**Background**

Small fabrication shops, farm workshops and smiths need to cold-bend mild steel bar into handles, clamps, U-bolts and brackets. They have no power press. They need a hand-worked metal bender that bolts to a bench and repeats a bend from piece to piece.

**Goals**

- Bend flat bar up to 50 x 6 mm, and round or square bar up to 16 mm.
- Fold sharp corners in flat bar up to 50 x 5 mm.
- Offer inside radii from 15 mm or tighter to 35 mm or wider, in at least six steps.
- Turn through at least 180° in one pull.
- Repeat any chosen angle without measuring each piece.
- Need no more than 450 N at the hand for the heaviest bar.
- Change from one bend to another without tools. Setting the angle may take a spanner.
- Survive 10,000 bends in the heaviest bar.

**Constraints**

- Bolts to existing benches through four M10 bolts on a 184 mm square. The foot may be 250 mm square at most.
- Stands no more than 230 mm above the bench, with at least 80 mm clear under the user's hand.
- For light bends and storage, the handle reaches no more than 950 mm from the turning centre.
- Weighs no more than 16 kg with everything supplied, so that one person can carry it.
- Works indoors among oil, scale and dust, and is handled with gloves.
- 3,000 a year. It is a middle-priced tool: cost matters, but a bent frame costs more in returns.
- The maker is a steel fabricator with a small machine shop. It has no grinding capacity, and can pay for only a few small dedicated tools.

# The design

**What 16 mm square bar asks for**

The heaviest bar sets the loads. A 16 mm square has a plastic modulus of 16³/4 = 1,024 mm³. Mild steel hardens as it wraps, so I take 390 MPa and get 400 N m. Flat bar of 50 x 6 needs 450 mm³ x 390 MPa = 176 N m, so it sets the height of the opening and not the strength.

**A lever that is long only when it must be**

A fixed lever of 950 mm puts the middle of the hand at about 902 mm and needs 400/0.902 = 443 N. That leaves nothing for harder bar. I make the lever in two tubes that slide in each other. Drawn out, the hand is 1,019 mm from the pivot and pulls 393 N. Pushed in, the lever ends at 867 mm.

The arm tube is 30 x 3.5 mm and the handle 22 x 4 mm, both in S355. At 400 N on the grip:

- arm tube at its weld: 400 x 814 / 1,735 mm³ = 188 MPa
- handle at the tube's mouth: 400 x 437 / 874 mm³ = 200 MPa

A spring clip crosses both tubes and picks one of two holes, 200 mm apart. Drawn out, 119 mm of handle stays inside. The cross holes run vertically, so they lie on the neutral axis for a sideways pull.

**Holding the pins at both ends**

The tooling stands on pins. At a working hole 53 mm from the pivot, 400 N m is 7.5 kN of turning force. On a single plate, with the load 22 mm up a 14.6 mm pin, that gives 7,500 x 22 / 305 mm³ = 540 MPa, and the pin rocks in a thin plate. Between two legs the same pin sees about 360 MPa and stays upright.

So the head is a strap bent into a U on its side, and the arm is a smaller U nested in it. Both are 44 x 8 mm, the head in S500MC and the arm in S355. The fixed yoke is 72 mm inside, the arm 69.5 mm outside and 53.5 mm inside, which takes 50 mm bar on edge. The price is that wider bar will never go in.

Both yokes have a hole at the tip and a row at 20 mm pitch. The pins are hardened 42CrMo4, 14.6 mm in 15 mm holes. That play needs no grinding, and the pins drop in under their own weight.

**Two ways to bend**

For a radius, the arm pivots on its end hole. A round die on the pivot sets the inside radius, a second die pinned in the arm wraps the bar, and a square block in the fixed yoke holds the tail. The block's bore is off centre, so its four faces give four gaps. The dies run from 25.4 to 76.2 mm in seven sizes, with the 38.1 mm doubled.

For a sharp corner, the arm pivots on an inner hole, so that its tail carries the forming die past the pivot. A long block takes the stop block's place. Its tail leans on the head's column and its tip stands 8.4 mm from the bare pivot pin, which lets 5 mm bar through.

Block and dies are 44 mm tall. A support pin lifts the blocks 10 mm, so the arm's 8 mm lower leg passes underneath.

**Stopping at the same angle**

A ring round the pivot, flush with the fixed yoke's lower leg, carries the arm and the stops. A clamp that slides anywhere would be simplest, but a user leaning on the lever puts 400 N m / 81 mm = 4.9 kN on the stop. One M10 bolt at about 25 kN holds some 3.8 kN by friction.

I therefore use a plug in a hole as the firm stop, with 17 holes at 15.8°. For angles between, a slotted plate is clamped under one bolt. As drawn, its 28 mm of straight travel shifts the stopping angle by about 15°, just under one step.

**Carrying the twist to the bench**

With the lever pointing away from the post, the pull acts 1,101 mm from the post's axis: 440 N m of twist. An open channel of 55 x 55 x 5 mm would see about 340 MPa. A closed square tube of the same size sees 440,000 / (2 x 50² x 5) = 18 MPa. The post is that tube, 81 mm tall, welded between two 5 mm plates in S235. A 6 mm hole in the base vents it during welding.

The head sits on three M10 fasteners over 6 mm spacers, which leave room for pin ends. The two in the ring are countersunk 0.25 mm below the surface, because the arm sweeps over them. The third runs through both legs of the fixed yoke and a long spacer. This spacer is 0.5 mm short so that it slides into the painted yoke. Tightening the bolt takes up the gap and draws the tips in about four times as far. That is why the arm is 2.5 mm lower than the opening; I expect about 0.8 mm of play to remain.

**How the pieces are made**

- Plates, ring and yoke blanks are laser-cut. The ring keeps 6.75 mm of steel on either side of each stop hole.
- The yokes are bent, then drilled through both legs in line after welding, so the pins run true.
- The three weldments are powder-coated.
- Pins, dies, plugs and spacers are turned from bar. Chamfers lead them in.
- The sharp-bend block is the one shape worth a casting tool: it is lost-wax cast, with pockets open to one side, then drilled and hardened.
- The grip is moulded in oil-resistant rubber.
- Screws, nuts and washers are bought, all M10.

**Putting it together**

Weld and coat the frame, the head with its ring, and the arm. Set the head on its short spacers and fit the two countersunk screws. Slide in the long spacer, fit the long bolt and tighten all three nuts. Bolt on the slotted stop and drop in the plug. Place the support pin and pin the sharp-bend block. Nest the arm, drop in the pivot pin with its die, then pin the forming die. Push the gripped handle into the arm and clip it.

**Check against the brief**

- *Bar sizes:* 50 mm flat fits the 53.5 mm opening. Full-size bends are to be tested. The 44 mm dies leave the top 6 mm of a 50 mm flat unsupported; if that edge lags, they must be made taller.
- *Sharp corners:* 5 mm bar passes the 8.4 mm gap; the angle reached is to be tested. The held leg lies inside the arm, which limits it to an estimated 90 mm with the arm on its fourth tooling hole.
- *Radii:* met, 12.7 to 38.1 mm in seven steps.
- *Turn of 180°:* met for lever travel. With the forming die in the innermost hole, its pin's head still has about 240° before it meets the fixed yoke. A finished U-bend with springback is to be tested.
- *Repeat angle:* met with the plug, in steps of 15.8°; not met between them. There the slotted plate holds by friction, 3.8 kN against 4.9 kN, so the user must ease off as the arm touches it. Before release it needs a second M10 bolt and a longer slot. Against a straight push the pair would hold 2 x 3.8 = 7.6 kN, but the arm meets the plate's end, beyond both bolts, and twists it. With the bolts in neighbouring holes, 23.6 mm apart, and the plate halfway out, the push passes about 17 mm outside their middle. That puts 4.9 x 17 / 23.6 = 3.5 kN on the nearer bolt on top of its share of the push, about 5 kN in all against 3.8 kN. The 28 mm of travel would also shift the stopping angle by only about 15° there, less than one step. The bolts' spacing, the plate's width and the slot have still to be worked out, so that the pair grips at every setting and covers a full step. Oil on the ring lowers that grip, so the pair must be tried oiled at 4.9 kN.
- *Hand force:* 393 N by calculation, without friction at the pins and dies, for which the limit leaves 450 x 1.019 - 400 = 59 N m; to be tested.
- *Tool-free change:* met; the two long pins and the short one lift out by loops, and the support pin by its head.
- *Life:* to be tested. For a fillet weld good for 40 MPa at two million cycles, 2,000,000 x (40/188)³ gives about 19,000 heavy bends. That is the arm tube's weld alone. The welds between ring and fixed yoke have still to be worked out for fatigue, where stronger steel doesn't help.
- *Foot:* met, 218 mm square, with 11 mm holes on the 184 mm square.
- *Height:* met, 203 mm to the top of the pins, with their loops lying down.
- *Hand room:* met with the lever level, not shown when it sags. The grip's underside is 124 mm up when level, and about 100 mm when it sags through all its play, which leaves 20 mm for gloved fingers. A taller post would cure that; the height limit has 27 mm to spare.
- *Short reach:* met, 867 mm.
- *Mass:* met. Frame 2.9, head 2.2, lever 3.1 and tooling 5.9 kg make about 14.1 kg.
- *Workshop use:* to be tested. The paint will scuff where the arm and dies slide. The faces need oil. The arm may also jam: spacer seats 0.3 mm out can cost the tips 2 x 0.3 x (4 - 1) = 1.8 mm, against 0.8 mm of play, so their band must be tightened. The loops are at most 22 mm wide inside, and must be tried with gloves.
- *Volume and cost:* no fit needs grinding; not costed. The block's wax die, the grip's mould and the yokes' bending and drilling tools must be priced against the few that the maker can pay for.

The head is the tightest part for strength. In S355, I estimate that the fixed yoke and ring would begin to yield locally at about 370 to 410 N m if the lever were forced against the long spacer. The lower figure falls short of 400 N m, so both are S500MC, welded with wire to match: 370 x 500/355 = 521 N m, for a dearer strap that springs back more when bent. The first article must be proved at 400 N m. Each fixed yoke must also be gauged at the spacer's seats after welding, and set if it is off. The model doesn't yet have the slotted plate's second bolt and longer slot.

design.py (build123d, millimetres) builds the pieces and their assembly, and ends with product, the parts list, where each made piece names the folder of its shop programs. Its other words: bodies: what moves as one, the first standing still; joins: how the copies of a body hold; joints: a tree, each at 0 in the pose drawn; stops: copies that meet at the end of a range; order: each copy with the way it comes from, and how far; show: about six seconds of the product at work; stands: false if it is held, hung or bolted down; mounted: what a wall, door or bench holds; beside: lies by the product; limbs: a latch, tab or flap that bends as part of its piece; yearly: how many are made in a year; spec: the ratings, loads, sizes and flows of such a product; tolerances: datums, sizes and fits that matter, by piece.

FILE: design.py
"""Bench bar bender: a ringed yoke on a pedestal, a telescopic lever, and drop-in tooling."""
import math

from build123d import *


# Pedestal; the lever's pivot is the z axis
BASE, BASE_X, PLATE_T, CORNER_R = 218, 82, 5, 2
BENCH_PITCH, BENCH_HOLE = 184, 11
VENT_D = 6  # lets the closed post breathe while it is welded
POST, POST_H, POST_R = 55, 81, 3
POST_WALL = 5
TOP_CORNERS = [(43, 54), (75, 70), (151, 24)]  # one half of the top plate
NUT_ROOM = 14  # radius cut out of it for the stop's nut and spanner, under the ring's two end holes
SHIM_D, SHIM_H = 20, 6  # short spacers under the head

# Both yokes; x runs from the end hole to the bend
STRAP_T, STRAP_W, YOKE_L = 8, 44, 205
TIP_R, TAPER_L, TAPER_R = 17, 30, 150
PIN_HOLE, FIRST_HOLE, HOLE_PITCH = 15, 33, 20
SMALL_HOLE, SMALL_X = 10.5, 16.5
HEAD_H, HEAD_HOLES = 88, 5
ARM_H, ARM_HOLES = 69.5, 6  # it swings free when the long bolt has drawn the fixed yoke down on its spacer

# Ring and mounting
RING_D, RING_BORE, RING_FILLET = 196, 148, 3
RING_HOLE, RING_HOLES, RING_STEP, SCREW_ANGLE = 10.5, 17, 15.8, 36
M10, M10_PITCH, M10_HOLE, BOLT_X = 10, 1.5, 11, 135
BOLT_L, SCREW_L, STOP_BOLT_L = 120, 35, 30
CAP_D, CAP_KEY, CAP_SOCKET = 16, 8, 5  # ISO 4762 M10
SCREW_HEAD, SCREW_HEAD_H, SCREW_KEY, SCREW_SOCKET, SINK_D = 20, 5.5, 6, 4.4, 21.5  # DIN 7991 M10, sunk for the arm to pass over it
WASHER_D, WASHER_BORE, WASHER_T = 20, 10.5, 2  # ISO 7089 M10
HEX_AF, HEX_BEVEL, HEX_HEAD_H, NUT_H, LOCK_NUT_H = 16, 1.2, 6.4, 8.4, 11.4  # ISO 4017, 4032 and 7040 M10
SPACER_D, FOOT_D, FOOT_H = 22, CAP_D, 8  # the foot bears on as much of the strap as the bolt's head does
SPACER_BORE, SPACER_PLAY = 10.5, 0.5  # room to slide it into the coated yoke; the bolt takes this up, and the tips close 4 times as far
SEAT_BAND = 0.3  # plus or minus, on the place of each of its two seats in the fixed yoke

# Lever; places along it count from the arm's end hole
TUBE_END, HANDLE_END = 582, 863
TUBE_D, TUBE_WALL, HANDLE_D = 30, 3.5, 22
HANDLE_WALL, HANDLE_L, EXTENSION = 4, 600, 200
CLIP_X, CLIP_HOLE, CLIP_WIRE, CLIP_LEG, CLIP_BOW = 538, 3.5, 2, 40, 12
CLIP_HOOK, CLIP_LIP_R, CLIP_LIP, CLIP_TAIL, CLIP_BITE = 20, 10, 40, 10, 0.2  # the leg that springs round the tube
CLIP_PRELOAD = 3  # degrees that the bow is bent further than it sits
GRIP_L, GRIP_END, GRIP_HOLE = 96, 4, 7
GRIP_BORE = HANDLE_D - 1  # stretched over the handle
GRIP_MOUTH, GRIP_BELLY, GRIP_NECK, GRIP_FLARE = (6, 13), (43, 15.5), (80, 13.3), (93, 14.8)  # (along, radius)
GRIP_RINGS, GRIP_RING_R = (2.5, 5), 0.3
NOTCHES, NOTCH_PITCH, NOTCH_W, NOTCH_FLOOR = 17, 3.3, 2, 13.8
FLUTE_L, FLUTE_FLOOR = 72, 13.8

# Tooling
EDGE, TOOL_H = 0.5, 44
PIN_D, PIN_HEAD_D, PIN_HEAD_H, EYE_D, EYE_Z = PIN_HOLE - 0.4, 17, 18, 4, 9
LONG_PIN_L, SHORT_PIN_L, PIN_LEAD = HEAD_H + 3, ARM_H - 1, 1.5  # they clear the top plate and the ring
LOOP_WIRE, LOOP_W, LOOP_L, LOOP_NOSE_R, LOOP_CORNER_R = 3, 25, 41, 6, 3
LOOP_GAP = 4  # between the wire's ends
DIE_D = 38.1  # the 1-1/2 in die, of which the set has two
SPARE_DIES = {25: 25.4, 32: 31.75, 44: 44.45, 51: 50.8, 64: 63.5, 76: 76.2}  # the rest of the set, 1 to 3 in
SUPPORT_D, SUPPORT_H = 20, 10
SUPPORT_L = 8
BLOCK_BACK, BLOCK_BOSS_R, BLOCK_TIP, BLOCK_TAIL, BLOCK_END = 16, 12, 46, 81, 3
BLOCK_WEB, BLOCK_FLANGE, BLOCK_HUB, BLOCK_FILLET = 8, 4, 11, 1
WINDOW_X, WINDOW_L, WINDOW_W = 40, 34, 20
STOP_BLOCK, STOP_BLOCK_R, STOP_BLOCK_OFFSET = 35, 1, (6, 3)  # its four faces give four gaps to the bar
STOP_L, STOP_W, STOP_T, STOP_R, SLOT_TRAVEL, SLOT_SPARE = 50, 20, 5, 7, 28, 2
PLUG_D, PLUG_H = 14, 7
PLUG_SHANK_D, PLUG_L = RING_HOLE - 0.5, 13

# What follows from these
TOP_Z = PLATE_T + POST_H
HEAD_Z = TOP_Z + PLATE_T + SHIM_H
RING_Z = HEAD_Z + STRAP_T
HOLE_X = [FIRST_HOLE + i * HOLE_PITCH for i in range(ARM_HOLES)]
RING_R = (RING_D + RING_BORE) / 4
RING_ANGLES = [180 + (i - RING_HOLES // 2) * RING_STEP for i in range(RING_HOLES)]
SPACER_L, TUBE_L = HEAD_H - 2 * STRAP_T - SPACER_PLAY, TUBE_END - YOKE_L
HANDLE_HOLES = [CLIP_X - HANDLE_END, CLIP_X - HANDLE_END - EXTENSION]
CLIP_REACH = (TUBE_D + CLIP_WIRE) / 2 - CLIP_BITE
STANDING, HANGING = (Align.CENTER, Align.CENTER, Align.MIN), (Align.CENTER, Align.CENTER, Align.MAX)


def polar(r, angle):
    return r * math.cos(math.radians(angle)), r * math.sin(math.radians(angle))


def pin_holes(count):
    """(x, diameter) of the holes that run in line through both legs of a yoke."""
    return [(0, PIN_HOLE), (SMALL_X, SMALL_HOLE), *[(x, PIN_HOLE) for x in HOLE_X[:count]]]


SCREWS = [polar(RING_R, SCREW_ANGLE), polar(RING_R, -SCREW_ANGLE)]
MOUNTS = [*SCREWS, (BOLT_X, 0)]
HEAD_DRILLED, ARM_DRILLED = [*pin_holes(HEAD_HOLES), (BOLT_X, SPACER_BORE)], pin_holes(ARM_HOLES)


def make_base_plate():
    with BuildPart() as plate:
        with BuildSketch():
            RectangleRounded(BASE, BASE, CORNER_R)
            with GridLocations(BENCH_PITCH, BENCH_PITCH, 2, 2):
                Circle(BENCH_HOLE / 2, mode=Mode.SUBTRACT)
            Circle(VENT_D / 2, mode=Mode.SUBTRACT)
        extrude(amount=PLATE_T)
    return plate.part


def make_post():
    with BuildPart() as post:
        with BuildSketch():
            RectangleRounded(POST, POST, POST_R)
            Rectangle(POST - 2 * POST_WALL, POST - 2 * POST_WALL, mode=Mode.SUBTRACT)
        extrude(amount=POST_H)
    return post.part


def make_top_plate():
    with BuildPart() as plate:
        with BuildSketch() as outline:
            Polygon(*[(x, -y) for x, y in TOP_CORNERS], *TOP_CORNERS[::-1], align=None)
            with Locations([polar(RING_R, RING_ANGLES[end]) for end in (0, -1)]):
                Circle(NUT_ROOM, mode=Mode.SUBTRACT)
            fillet(outline.vertices(), CORNER_R)
            with Locations(MOUNTS):
                Circle(M10_HOLE / 2, mode=Mode.SUBTRACT)
        extrude(amount=PLATE_T)
    return plate.part


def leg_plan(length):
    """A yoke's leg, tapering to a round tip about the end hole."""
    half = STRAP_W / 2
    taper = math.degrees(math.atan2(half, TAPER_L) - math.asin(TIP_R / math.hypot(TAPER_L, half)))
    x, y = polar(TIP_R, 90 + taper)
    with BuildSketch() as leg:
        with BuildLine():
            Polyline((x, -y), (TAPER_L, -half), (length, -half), (length, half), (TAPER_L, half), (x, y))
            ThreePointArc((x, y), (-TIP_R, 0), (x, -y))
        make_face()
        fillet(leg.vertices().group_by(Axis.X)[1], TAPER_R)
    return leg.sketch


def yoke(height, holes):
    """A strap bent into a U on its side."""
    bend_x = YOKE_L - height / 2
    with BuildPart() as strap:
        with BuildSketch(Plane.XY, Plane.XY.offset(height - STRAP_T)):
            add(leg_plan(bend_x))
        extrude(amount=STRAP_T)
        with BuildSketch(Plane.YZ.offset(bend_x)):
            Rectangle(STRAP_W, STRAP_T, align=(Align.CENTER, Align.MIN))
        revolve(axis=Axis((bend_x, 0, height / 2), (0, -1, 0)), revolution_arc=180)
        for x, d in holes:
            with Locations((x, 0)):
                Hole(d / 2)
    return strap.part


def make_fixed_yoke():
    return yoke(HEAD_H, HEAD_DRILLED)


def make_arm_yoke():
    return yoke(ARM_H, ARM_DRILLED)


def ring_plan():
    """Open on one side, where its ends flare into the fixed yoke's lower leg."""
    with BuildSketch() as plan:
        Circle(RING_D / 2)
        Circle(RING_BORE / 2, mode=Mode.SUBTRACT)
        Rectangle(RING_D, STRAP_W - 2 * EDGE, align=(Align.MIN, Align.CENTER))
        fillet(plan.vertices().filter_by_position(Axis.X, 1, RING_D / 2), RING_FILLET)
        Rectangle(RING_D, STRAP_W, align=(Align.MIN, Align.CENTER), mode=Mode.SUBTRACT)
        with Locations([polar(RING_R, angle) for angle in RING_ANGLES]):
            Circle(RING_HOLE / 2, mode=Mode.SUBTRACT)
    return plan.sketch


def make_ring():
    with BuildPart() as ring:
        extrude(ring_plan(), amount=STRAP_T)
        with Locations([(x, y, STRAP_T) for x, y in SCREWS]):
            CounterSinkHole(M10_HOLE / 2, SINK_D / 2, counter_sink_angle=90)
    return ring.part


def make_arm_tube():
    """Along x from the crown of the arm's yoke, which its end is coped to fit."""
    with BuildPart() as tube:
        with BuildSketch(Plane.YZ.offset(TUBE_L)):
            Circle(TUBE_D / 2)
            Circle(TUBE_D / 2 - TUBE_WALL, mode=Mode.SUBTRACT)
        extrude(amount=-TUBE_L - STRAP_T)
        with Locations((-ARM_H / 2, 0)):
            Cylinder(ARM_H / 2, STRAP_W, rotation=(90, 0, 0), mode=Mode.SUBTRACT)
        with Locations((CLIP_X - YOKE_L, 0)):
            Hole(CLIP_HOLE / 2)
    return tube.part


def make_handle():
    """Along -x from the end in the grip, with a cross hole for each length of the lever."""
    with BuildPart() as tube:
        with BuildSketch(Plane.YZ):
            Circle(HANDLE_D / 2)
            Circle(HANDLE_D / 2 - HANDLE_WALL, mode=Mode.SUBTRACT)
        extrude(amount=-HANDLE_L)
        with Locations([(x, 0) for x in HANDLE_HOLES]):
            Hole(CLIP_HOLE / 2)
    return tube.part


def make_grip():
    """Along x from the mouth: a barrel with four rows of notches, and a flute between each two."""
    belly, floor = GRIP_BELLY[0], GRIP_L - GRIP_END
    with BuildPart() as grip:
        with BuildSketch() as section:
            with BuildLine():
                Polyline(GRIP_FLARE, (GRIP_L, GRIP_FLARE[1]), (GRIP_L, GRIP_HOLE / 2), (floor, GRIP_HOLE / 2),
                         (floor, GRIP_BORE / 2), (0, GRIP_BORE / 2), (0, GRIP_MOUTH[1]), GRIP_MOUTH)
                ThreePointArc(GRIP_MOUTH, GRIP_BELLY, GRIP_NECK)
                TangentArc(GRIP_NECK, GRIP_FLARE, tangent=(1, 0))
            make_face()
            fillet(section.vertices().group_by(Axis.X)[-1].sort_by(Axis.Y)[-1], GRIP_END / 2)
            with Locations([(x, GRIP_MOUTH[1]) for x in GRIP_RINGS]):
                Circle(GRIP_RING_R, mode=Mode.SUBTRACT)
        revolve(axis=Axis.X)
        for turn in range(0, 360, 90):
            with BuildSketch(Plane.XY.rotated((turn, 0, 0))):
                with Locations((belly, NOTCH_FLOOR)), GridLocations(NOTCH_PITCH, 0, NOTCHES, 1):
                    Polygon((0, 0), (NOTCH_W / 2, NOTCH_W), (-NOTCH_W / 2, NOTCH_W), align=None)
            extrude(amount=HANDLE_D / 2, both=True, mode=Mode.SUBTRACT)
            with Locations(Rot(turn, 0, 0) * Pos(belly, *polar(FLUTE_FLOOR, 45))):
                Box(FLUTE_L, GRIP_END, GRIP_END, align=(Align.CENTER, Align.MIN, Align.MIN), mode=Mode.SUBTRACT)
    return grip.part


def make_r_clip():
    """Its straight leg lies on the y axis; the other leg springs round the arm tube, which runs along z."""
    with BuildPart() as clip:
        with BuildLine() as wire:
            leg = Line((0, -CLIP_LEG), (0, CLIP_BOW))
            bow = JernArc(leg @ 1, leg % 1, CLIP_REACH / 2, -180)
            back = Line(bow @ 1, (CLIP_REACH, 0))
            hook = JernArc(back @ 1, back % 1, CLIP_REACH, -CLIP_HOOK)
            lip = JernArc(hook @ 1, hook % 1, CLIP_LIP_R, CLIP_LIP)
            PolarLine(lip @ 1, CLIP_TAIL, direction=lip % 1)
        with BuildSketch(Plane.XZ.offset(CLIP_LEG)):
            Circle(CLIP_WIRE / 2)
        sweep(path=wire.line)
    return clip.part


def headed_pin(head_d, head_h, shank_d, length, lead):
    """The underside of the head is at z = 0."""
    with BuildPart() as pin:
        Cylinder(head_d / 2, head_h, align=STANDING)
        Cylinder(shank_d / 2, length, align=HANGING)
        chamfer(pin.edges().filter_by(GeomType.CIRCLE).sort_by(Axis.Z)[-1], EDGE)
        chamfer(pin.edges().filter_by(GeomType.CIRCLE).sort_by(Axis.Z)[0], lead)
    return pin.part


def drop_pin(length):
    with BuildPart() as pin:
        add(headed_pin(PIN_HEAD_D, PIN_HEAD_H, PIN_D, length, PIN_LEAD))
        with Locations(Plane.XZ * Pos(0, EYE_Z)):
            Hole(EYE_D / 2)
    return pin.part


def make_long_pin():
    return drop_pin(LONG_PIN_L)


def make_short_pin():
    return drop_pin(SHORT_PIN_L)


def make_support_pin():
    return headed_pin(SUPPORT_D, SUPPORT_H, PIN_D, SUPPORT_L, EDGE)


def make_fixed_stop():
    return headed_pin(PLUG_D, PLUG_H, PLUG_SHANK_D, PLUG_L, EDGE)


LOOP_RUN, LOOP_RISE = LOOP_L - LOOP_NOSE_R - LOOP_CORNER_R, LOOP_W / 2 - LOOP_CORNER_R  # from a corner's centre to the nose's
LOOP_SIDE = math.sqrt(LOOP_RUN ** 2 + LOOP_RISE ** 2 - (LOOP_NOSE_R - LOOP_CORNER_R) ** 2)
LOOP_SLANT = math.degrees(math.atan2(LOOP_RISE, LOOP_RUN) - math.atan2(LOOP_NOSE_R - LOOP_CORNER_R, LOOP_SIDE))
LOOP_STUB = LOOP_RISE - LOOP_GAP / 2


def make_pull_loop(nose_r=LOOP_NOSE_R):
    """Its nose points to +x; its ends are closed into the pin's cross hole, on the y axis. With a wider nose it stands open."""
    with BuildPart() as loop:
        with BuildLine() as wire:
            nose = JernArc((LOOP_L, 0), (0, 1), nose_r, (90 - LOOP_SLANT) * LOOP_NOSE_R / nose_r)
            side = PolarLine(nose @ 1, LOOP_SIDE, direction=nose % 1)
            corner = JernArc(side @ 1, side % 1, LOOP_CORNER_R, 90 + LOOP_SLANT)
            PolarLine(corner @ 1, LOOP_STUB, direction=corner % 1)
        with BuildSketch(Plane.XZ), Locations((LOOP_L, 0)):
            Circle(LOOP_WIRE / 2)
        sweep(path=wire.line)
        mirror(about=Plane.XZ)
    return loop.part


def sleeve(d, bore, height):
    with BuildPart() as part:
        Cylinder(d / 2, height, align=STANDING)
        chamfer(part.edges().filter_by(GeomType.CIRCLE), EDGE)
        Hole(bore / 2)
    return part.part


def make_die(d=DIE_D):
    return sleeve(d, PIN_HOLE, TOOL_H)


def make_short_spacer():
    return sleeve(SHIM_D, SPACER_BORE, SHIM_H)


def make_long_spacer():
    with BuildPart() as spacer:
        with Locations((0, 0, FOOT_H)):
            add(sleeve(SPACER_D, SPACER_BORE, SPACER_L - FOOT_H))
        Cylinder(FOOT_D / 2, FOOT_H, align=STANDING)
        chamfer(spacer.faces().sort_by(Axis.Z)[0].edges(), EDGE)
        Hole(SPACER_BORE / 2)
    return spacer.part


def flank_angle(x):
    """The way that the bend block's flank faces, which runs from its boss to the end at x."""
    shoulder = BLOCK_BACK - BLOCK_END
    return math.degrees(math.atan2(shoulder, x) - math.copysign(math.acos(BLOCK_BOSS_R / math.hypot(x, shoulder)), x))


def make_bend_block():
    """For sharp bends. About its bore: the flat back faces +y, the bending tip points to -x and the tail to +x."""
    shoulder = BLOCK_BACK - BLOCK_END
    with BuildPart() as block:
        with BuildSketch() as plan:
            with BuildLine():
                flanks = [Line((x, shoulder), polar(BLOCK_BOSS_R, flank_angle(x))) for x in (-BLOCK_TIP, BLOCK_TAIL)]
                ThreePointArc(flanks[0] @ 1, (0, -BLOCK_BOSS_R), flanks[1] @ 1)
                Polyline((-BLOCK_TIP, shoulder), (-BLOCK_TIP, BLOCK_BACK), (BLOCK_TAIL, BLOCK_BACK), (BLOCK_TAIL, shoulder))
            make_face()
            fillet(plan.vertices().filter_by_position(Axis.Y, 0, BLOCK_BACK), BLOCK_FILLET)
        extrude(amount=TOOL_H)
        for x, length in ((-BLOCK_HUB - BLOCK_TIP / 2, BLOCK_TIP), (BLOCK_HUB + BLOCK_TAIL / 2, BLOCK_TAIL)):
            with BuildPart(mode=Mode.SUBTRACT) as pocket:
                with Locations((x, BLOCK_BACK - BLOCK_WEB, TOOL_H / 2)):
                    Box(length, 2 * BLOCK_BACK, TOOL_H - 2 * BLOCK_FLANGE, align=(Align.CENTER, Align.MAX, Align.CENTER))
                fillet(pocket.edges(), BLOCK_FILLET)
        with BuildSketch(Plane.XZ), Locations((WINDOW_X, TOOL_H / 2)):
            SlotOverall(WINDOW_L, WINDOW_W)
        extrude(amount=-BLOCK_BACK, mode=Mode.SUBTRACT)
        Hole(PIN_HOLE / 2)
    return block.part


def make_stop_block():
    with BuildPart() as block:
        with BuildSketch(), Locations(STOP_BLOCK_OFFSET):
            RectangleRounded(STOP_BLOCK, STOP_BLOCK, STOP_BLOCK_R)
        extrude(amount=TOOL_H)
        Hole(PIN_HOLE / 2)
    return block.part


def make_adjustable_stop():
    with BuildPart() as stop:
        with BuildSketch():
            RectangleRounded(STOP_L, STOP_W, STOP_R)
            SlotCenterToCenter(SLOT_TRAVEL, RING_HOLE, mode=Mode.SUBTRACT)
        extrude(amount=STOP_T)
    return stop.part


# Bought fasteners
def prism(across_flats, z, height):
    with BuildPart() as part:
        with BuildSketch(Plane.XY.offset(z)):
            RegularPolygon(across_flats / 2, 6, major_radius=False)
        extrude(amount=height)
    return part.part


def hexagon(height):
    with BuildPart() as part:
        Cylinder(HEX_AF / 2 + HEX_BEVEL, height, align=STANDING)
        chamfer(part.edges().filter_by(GeomType.CIRCLE), HEX_BEVEL)
        add(prism(HEX_AF, 0, height), mode=Mode.INTERSECT)
    return part.part


def make_long_bolt():
    with BuildPart() as bolt:
        add(headed_pin(CAP_D, M10, M10, BOLT_L, EDGE))
        add(prism(CAP_KEY, M10, -CAP_SOCKET), mode=Mode.SUBTRACT)
    return bolt.part


def make_ring_screw():
    with BuildPart() as screw:
        Cone(M10 / 2, M10 / 2 + SCREW_HEAD_H, SCREW_HEAD_H, align=HANGING)
        Cylinder(SCREW_HEAD / 2, SCREW_HEAD_H, align=HANGING, mode=Mode.INTERSECT)
        Cylinder(M10 / 2, SCREW_L, align=HANGING)
        add(prism(SCREW_KEY, 0, -SCREW_SOCKET), mode=Mode.SUBTRACT)
    return screw.part


def make_stop_bolt():
    with BuildPart() as bolt:
        add(hexagon(HEX_HEAD_H))
        Cylinder(M10 / 2, STOP_BOLT_L, align=HANGING)
    return bolt.part


def make_stop_nut():
    with BuildPart() as nut:
        add(hexagon(NUT_H))
        Hole(M10 / 2)
    return nut.part


def make_lock_nut():
    with BuildPart() as nut:
        add(hexagon(NUT_H))
        Cylinder(HEX_AF / 2 - EDGE, LOCK_NUT_H, align=STANDING)
        Hole(M10 / 2)
    return nut.part


def make_washer():
    with BuildPart() as washer:
        Cylinder(WASHER_D / 2, WASHER_T, align=STANDING)
        Hole(WASHER_BORE / 2)
    return washer.part


def droop(reach):
    """The angle at which a loop hangs when it lies on the strap so far from its pin."""
    return math.degrees(math.atan2(EYE_Z, reach) - math.asin(LOOP_WIRE / 2 / math.hypot(EYE_Z, reach)))


# Sharp bend, in flat bar to 6.35 thick: that die comes off, and the bend block turns until its tail's flank lies on the long spacer.
# The bar stands between the bare pivot pin and the block's tip, and the forming die folds it round the tip, to 95 degrees or more.
# Radius bend, in bar to 16 square: the arm pivots on its end hole with a die on the pivot, the stop block takes the bend block's place,
# and the forming die, pinned one bar's thickness away, rolls the bar round the centre die until the arm meets the stop on the ring.
ARM_ANGLE, BLOCK_ANGLE, GRIP_TURN, PIN_TURNS = 230, 45, 45, (-10, 72, 190)
PIVOT_X, SHORT_PIN_X, BLOCK_X, SUPPORT_X = HOLE_X[3], HOLE_X[0], HOLE_X[1], HOLE_X[2]
PLUG_AT, STOP_BOLT_AT = polar(RING_R, RING_ANGLES[5]), polar(RING_R, RING_ANGLES[6])
STOP_ANGLE = (RING_ANGLES[5] + RING_ANGLES[6]) / 2 - 90
STOP = Pos(*STOP_BOLT_AT, RING_Z) * Rot(0, 0, STOP_ANGLE)
ARM = Rot(0, 0, ARM_ANGLE) * Pos(-PIVOT_X, 0, RING_Z)
LEVER = ARM * Pos(0, 0, ARM_H / 2)

CLIP = LEVER * Pos(CLIP_X, 0) * Rot(0, 0, -90) * Rot(90, 0, 0)
PINS = [place * Rot(0, 0, turn) for turn, place in zip(PIN_TURNS, (
    Pos(0, 0, HEAD_Z + HEAD_H), Pos(BLOCK_X, 0, HEAD_Z + HEAD_H), ARM * Pos(SHORT_PIN_X, 0, ARM_H)))]
DROOPS = droop(LOOP_L - 1), droop(STRAP_W / 2 + 4), droop(LOOP_L - 1)
# The tooling that is not in use stands on the bench behind the base
BENCH = {25: (12, 189), 32: (88, 206), 44: (78, 248), 51: (44, 214), 64: (-8, 146), 76: (64, 152), "stop block": (-65, 126)}

if __name__ == "__main__":
    long_pin, loop, spacer, screw = make_long_pin(), make_pull_loop(), make_short_spacer(), make_ring_screw()
    washer, lock_nut, die = make_washer(), make_lock_nut(), make_die()
    assembly = Compound(children=[
        Pos(BASE_X, 0, 0) * make_base_plate(),  # Base plate-1
        Pos(BASE_X, 0, PLATE_T) * make_post(),  # Post-1
        Pos(0, 0, TOP_Z) * make_top_plate(),  # Top plate-1
        *[Pos(x, y, HEAD_Z - SHIM_H) * spacer for x, y in MOUNTS],  # Short spacer
        Pos(0, 0, HEAD_Z) * make_fixed_yoke(),  # Fixed yoke-1
        Pos(0, 0, HEAD_Z) * make_ring(),  # Ring-1
        Pos(BOLT_X, 0, RING_Z) * make_long_spacer(),  # Long spacer-1
        Pos(BOLT_X, 0, HEAD_Z + HEAD_H) * make_long_bolt(),  # Long bolt-1
        *[Pos(x, y, RING_Z - (SINK_D - M10) / 2 + SCREW_HEAD_H) * screw for x, y in SCREWS],  # Ring screw
        *[Pos(x, y, TOP_Z - WASHER_T) * washer for x, y in MOUNTS],  # Washer
        *[Pos(x, y, TOP_Z - WASHER_T) * Rot(180, 0, 0) * lock_nut for x, y in MOUNTS],  # Lock nut
        STOP * Pos(SLOT_TRAVEL / 2 - SLOT_SPARE, 0) * make_adjustable_stop(),  # Adjustable stop-1
        STOP * Pos(0, 0, STOP_T) * make_stop_bolt(),  # Stop bolt-1
        STOP * Pos(0, 0, -STRAP_T - WASHER_T) * washer,  # Washer-4
        STOP * Pos(0, 0, -STRAP_T - WASHER_T - NUT_H) * make_stop_nut(),  # Stop nut-1
        Pos(*PLUG_AT, RING_Z + STOP_T) * make_fixed_stop(),  # Fixed stop-1
        ARM * make_arm_yoke(),  # Arm yoke-1
        LEVER * Pos(YOKE_L, 0) * make_arm_tube(),  # Arm tube-1
        LEVER * Pos(HANDLE_END, 0) * make_handle(),  # Handle-1
        LEVER * Pos(HANDLE_END + GRIP_END - GRIP_L, 0) * Rot(GRIP_TURN, 0, 0) * make_grip(),  # Grip-1
        CLIP * make_r_clip(),  # R-clip-1
        Pos(0, 0, RING_Z + STRAP_T) * die,  # Die-1
        ARM * Pos(SHORT_PIN_X, 0, STRAP_T) * die,  # Die-2
        Pos(SUPPORT_X, 0, RING_Z) * make_support_pin(),  # Support pin-1
        Pos(BLOCK_X, 0, RING_Z + SUPPORT_H) * Rot(0, 0, BLOCK_ANGLE) * make_bend_block(),  # Bend block-1
        *[place * long_pin for place in PINS[:2]],  # Long pin
        PINS[2] * make_short_pin(),  # Short pin-1
        *[place * Pos(0, 0, EYE_Z) * Rot(0, angle, 0) * loop for place, angle in zip(PINS, DROOPS)],  # Pull loop
        Pos(*BENCH["stop block"]) * make_stop_block(),  # Stop block-1
        Pos(*BENCH[25]) * make_die(SPARE_DIES[25]),  # Die 25-1
        Pos(*BENCH[32]) * make_die(SPARE_DIES[32]),  # Die 32-1
        Pos(*BENCH[44]) * make_die(SPARE_DIES[44]),  # Die 44-1
        Pos(*BENCH[51]) * make_die(SPARE_DIES[51]),  # Die 51-1
        Pos(*BENCH[64]) * make_die(SPARE_DIES[64]),  # Die 64-1
        Pos(*BENCH[76]) * make_die(SPARE_DIES[76]),  # Die 76-1
    ])

S235, S355, S500, C45, ALLOY = "mild steel S235", "structural steel S355", "structural steel S500MC", "steel C45", "alloy steel 42CrMo4"
FREE_CUTTING = "free-cutting steel 11SMnPb30"
BLUE, BLACK, ZINC = "#0a9fe6 paint", "blackened steel", "zinc steel"
UP, DOWN, FRONT, LEFT = [0, 0, 1], [0, 0, -1], [0, -1, 0], [-1, 0, 0]
OUTWARD, INWARD, ASIDE = [*polar(1, ARM_ANGLE), 0], [*polar(-1, ARM_ANGLE), 0], [*polar(1, ARM_ANGLE - 90), 0]
CLIP_PULL, CLIP_SPREAD, HANDLE_PULL = 60, 4, TUBE_END - HANDLE_END + HANDLE_L
# With the head cleared, the lever swings from one side of the long spacer round to the other
SPACER_ANGLE = math.degrees(math.asin((TUBE_D + SPACER_D) / 2 / BOLT_X))
SWING = [SPACER_ANGLE - ARM_ANGLE, 360 - SPACER_ANGLE - ARM_ANGLE]
# The bend block turns from the long spacer to the forming die
BLOCK_SEATED = -math.degrees(math.acos((BLOCK_BOSS_R + SPACER_D / 2) / (BOLT_X - BLOCK_X))) - flank_angle(BLOCK_TAIL)
BLOCK_TURN = [BLOCK_SEATED - BLOCK_ANGLE, 15.5]
# A sharp bend in 3 mm bar, from straight to overbent; the ring's stop is slid back to let the lever open so far
STROKE, STOP_BACK = [65, -6.5], -10
# How far each piece of tooling goes to be clear of the lever
OUT = {"block pin": 100, "bend block.slide": 900, "support pin": 20, "short pin": 220, "forming die.slide": 260,
       "plug": 100, "stop nut": 24 * 360, "stop bolt": 120}
PULL = {**OUT, "pivot pin": 100, "die.slide": 160}
BESIDE = ["Stop block-1", *[f"Die {size}-1" for size in SPARE_DIES]]


def made(name, material, finish, **more):
    return {name: {"folder": name.lower().replace(" ", "_").replace("-", "_"), "material": material, "finish": finish, **more}}


def copies(name, count):
    return [f"{name}-{i + 1}" for i in range(count)]


def joint(name, kind, on, place, axis, first=(), **more):
    """first: the tooling that must be out before it can move."""
    return {"name": name, "type": kind, "on": on, "moves": name, "at": place.position, "axis": axis, "after": {key: PULL[key] for key in first}, **more}


def drop_in(name, on, place, **more):
    return joint(name, "slide", on, place, UP, range=[0, PULL[name]], comes_out=True, **more)


def pinned(name, on, place, way, first, **limits):
    """A die or block turns on its pin, and slides out of the yoke once the pin is drawn."""
    return joint(name, "turn-slide", on, place, way, first, about=UP, range={"slide": [0, PULL[name + ".slide"]], **limits}, comes_out=True)


def put(names, way, travel):
    return {"put": [names] if isinstance(names, str) else names, "from": way, "travel": travel}


def pin_with_loop(pin, loop, angle):
    """The loop's closed side is hooked into the cross hole, and its open side is squeezed shut."""
    hook = {"put": [loop], "path": [[*polar(LOOP_STUB, angle - 90), 0], [*polar(30, angle), 0]]}
    return [{"group": pin, "steps": [{"put": [pin]}, hook]}, put("@" + pin, UP, 100)]


product = {
    "name": "Bench bar bender",
    "yearly": 3000,
    "pieces": {
        **made("Base plate", S235, BLUE), **made("Post", S235, BLUE), **made("Top plate", S235, BLUE),
        **made("Fixed yoke", S500, BLUE), **made("Ring", S500, BLUE),
        **made("Short spacer", FREE_CUTTING, ZINC), **made("Long spacer", FREE_CUTTING, BLACK),
        **made("Arm yoke", S355, BLUE), **made("Arm tube", S355, BLUE),
        **made("Handle", S355, ZINC), **made("Grip", "rubber NBR", "black rubber"), **made("R-clip", "spring steel", ZINC, flexible=True),
        **made("Long pin", ALLOY, BLACK), **made("Short pin", ALLOY, BLACK), **made("Pull loop", "cold-heading steel C10C", BLACK, set=True),
        **made("Die", C45, ZINC), **made("Bend block", ALLOY, BLACK), **made("Stop block", C45, BLACK),
        **{name: entry for size in SPARE_DIES for name, entry in made(f"Die {size}", C45, ZINC).items()},
        **made("Support pin", FREE_CUTTING, BLACK), **made("Fixed stop", FREE_CUTTING, BLACK), **made("Adjustable stop", C45, BLACK),
        "Long bolt": {"bought": f"ISO4762 M10x{BOLT_L}", "finish": BLACK},
        "Ring screw": {"bought": f"countersunk socket screw DIN 7991 M10x{SCREW_L}, class 8.8", "material": "steel", "finish": BLACK, "grams": 24,
                       "threads": [{"male": True, "d": M10, "pitch": M10_PITCH, "from": [0, 0, -SCREW_HEAD_H], "to": [0, 0, -SCREW_L]}]},
        "Stop bolt": {"bought": f"ISO4017 M10x{STOP_BOLT_L}", "finish": BLACK},
        "Stop nut": {"bought": "ISO4032 M10"},
        "Lock nut": {"bought": "ISO7040 M10"},
        "Washer": {"bought": "ISO7089 M10"},
    },
    "bodies": {
        "frame": ["Base plate-1"],
        "arm": ["Arm yoke-1", "Arm tube-1"],
        "handle": ["Handle-1", "Grip-1"],
        "clip": ["R-clip-1"],
        "pivot pin": ["Long pin-1", "Pull loop-1"],
        "die": ["Die-1"],
        "block pin": ["Long pin-2", "Pull loop-2"],
        "bend block": ["Bend block-1"],
        "support pin": ["Support pin-1"],
        "short pin": ["Short pin-1", "Pull loop-3"],
        "forming die": ["Die-2"],
        "plug": ["Fixed stop-1"],
        "stop bolt": ["Stop bolt-1"],
        "stop nut": ["Stop nut-1", "Washer-4"],  # the washer lies loose on the nut, and comes off with it
        "stop": ["Adjustable stop-1"],
    },
    "joins": [
        # MIG fillets all round, with legs of 4 on the post and 5 on the arm tube; their beads are left out
        ["Post-1", "Base plate-1", "weld"], ["Top plate-1", "Post-1", "weld"], ["Arm tube-1", "Arm yoke-1", "weld"],
        ["Ring-1", "Fixed yoke-1", "weld"],  # butt welds from both sides, dressed flush; their bevels are left out
        ["Grip-1", "Handle-1", "press"],
        ["Pull loop-1", "Long pin-1", "linked"], ["Pull loop-2", "Long pin-2", "linked"], ["Pull loop-3", "Short pin-1", "linked"],
    ],
    "joints": [
        joint("swing", "hinge", "frame", PINS[0], UP, OUT, moves="arm", range=SWING, holds_by="hand"),
        # Pushed home, the clip is kept in by its sprung leg, which catches under the tube
        joint("clip", "slide", "arm", CLIP, UP, range=[0, CLIP_PULL], after={"clip leg": CLIP_SPREAD}, comes_out=True,
              holds_by=["R-clip-1", "Arm tube-1"]),
        joint("extend", "slide", "arm", CLIP, OUTWARD, moves="handle", range=[0, HANDLE_PULL], after={"clip": CLIP_PULL}, comes_out=True,
              holds_by=["R-clip-1", "Handle-1"]),
        drop_in("pivot pin", "frame", PINS[0]),
        pinned("die", "frame", PINS[0], LEFT, ["pivot pin"]),
        drop_in("block pin", "frame", PINS[1]),
        # Its tip passes the pivot only while die and pin are out
        pinned("bend block", "frame", PINS[1], [*polar(1, BLOCK_ANGLE), 0], ["pivot pin", "die.slide", "block pin"], turn=BLOCK_TURN),
        # Lifted out of its hole, it is taken away sideways between the legs
        drop_in("support pin", "frame", Pos(SUPPORT_X, 0, RING_Z), first=["block pin", "bend block.slide"], holds_by="hand"),
        drop_in("short pin", "arm", PINS[2]),
        pinned("forming die", "arm", PINS[2], ASIDE, ["short pin"]),
        drop_in("plug", "frame", Pos(*PLUG_AT, RING_Z)),
        drop_in("stop bolt", "frame", STOP, first=["plug", "stop nut"], holds_by=["Stop nut-1", "Stop bolt-1"]),
        joint("stop nut", "screw", "stop bolt", STOP, DOWN, pitch=M10_PITCH, range=[0, OUT["stop nut"]], comes_out=True),
        # Its one bolt clamps it; the plug is only parked in its slot. Set with the nut slackened by part of a turn
        joint("stop", "slide", "stop bolt", STOP, [*polar(1, STOP_ANGLE), 0], ["plug"], range=[SLOT_SPARE - SLOT_TRAVEL, SLOT_SPARE],
              holds_by=["Stop bolt-1", "Adjustable stop-1"]),
    ],
    "stops": [{"joint": "clip", "at": 0, "between": ["R-clip-1", "Arm tube-1"]},
              {"joint": "bend block.turn", "at": BLOCK_TURN[0], "between": ["Bend block-1", "Long spacer-1"]},
              *[{"joint": "swing", "at": end, "between": ["Arm tube-1", "Long spacer-1"]} for end in SWING]],
    "limbs": [{"name": "clip leg", "of": "R-clip-1", "box": [[CLIP_REACH / 2, -TUBE_D, -CLIP_WIRE], [TUBE_D, TUBE_D, CLIP_WIRE]],
               "at": (CLIP * Pos(CLIP_REACH / 2, CLIP_BOW + CLIP_REACH / 2)).position, "axis": INWARD, "range": [0, CLIP_SPREAD]}],
    "order": [
        {"put": ["Base plate-1"]}, put("Post-1", UP, 20), put("Top plate-1", UP, 20),
        {"group": "head", "steps": [{"put": ["Fixed yoke-1"]}, put("Ring-1", DOWN, 20)]},
        put(copies("Short spacer", 3), UP, 20), put("@head", UP, 30),
        put(copies("Ring screw", 2), UP, 40), put("Long spacer-1", FRONT, 40), put("Long bolt-1", UP, 125),
        put(copies("Washer", 3), DOWN, 25), put(copies("Lock nut", 3), DOWN, 25),
        put("Adjustable stop-1", UP, 20), put("Stop bolt-1", UP, 30), put("Washer-4", DOWN, 20), put("Stop nut-1", DOWN, 20),
        put("Fixed stop-1", UP, 20),
        {"put": ["Support pin-1"], "path": [[0, 0, 15], [0, -60, 0]]},
        put("Bend block-1", FRONT, 120), *pin_with_loop("Long pin-2", "Pull loop-2", PIN_TURNS[1]),
        {"group": "arm", "steps": [{"put": ["Arm yoke-1"]}, put("Arm tube-1", OUTWARD, 20)]}, put("@arm", OUTWARD, 220),
        put("Die-1", ASIDE, 45), *pin_with_loop("Long pin-1", "Pull loop-1", PIN_TURNS[0]),
        put("Die-2", ASIDE, 60), *pin_with_loop("Short pin-1", "Pull loop-3", ARM_ANGLE + PIN_TURNS[2]),
        {"group": "handle", "steps": [{"put": ["Handle-1"]}, put("Grip-1", OUTWARD, 100)]}, put("@handle", OUTWARD, 330),
        put("R-clip-1", UP, CLIP_PULL), put(BESIDE, UP, 50),
    ],
    "show": [
        {"move": {"clip leg": CLIP_SPREAD}, "seconds": 0.1},
        {"move": {"clip": CLIP_PULL, "pivot pin": PULL["pivot pin"], "plug": PULL["plug"]}, "seconds": 0.5},
        {"move": {"extend": EXTENSION, "die.slide": PULL["die.slide"], "stop": STOP_BACK}, "seconds": 0.7},
        {"move": {"clip": 0, "bend block.turn": BLOCK_TURN[0]}, "seconds": 0.6},
        {"move": {"clip leg": 0, "pivot pin": 0}, "seconds": 0.5},
        {"move": {"swing": STROKE[0]}, "seconds": 1.2},
        {"move": {"swing": STROKE[1], "forming die.turn": 120}, "seconds": 2.4},
    ],
    "beside": BESIDE,
    # After welding, each fixed yoke is gauged at the long spacer's seats, and set under the press if it is off
    "tolerances": {"Fixed yoke": {"datums": [[BOLT_X, SPACER_D / 2, 0], [BOLT_X, -STRAP_W / 2, STRAP_T / 2]],
                                  "features": [{"at": [BOLT_X, SPACER_D / 2, z], "place": SEAT_BAND} for z in (STRAP_T, HEAD_H - STRAP_T)]}},
    # 400 N m wraps 16 mm square bar, which hardens as it bends, in the radius set-up: 400 N on the drawn-out grip
    "spec": {"loads": [{"joint": "swing", "newton_metres": 400}, {"on": "Grip-1", "newtons": 400, "way": ASIDE}],
             "mates": [["Base plate-1", f"holes {BENCH_PITCH}"]]},
    "stands": False,
    "mounted": ["Base plate-1"],
}
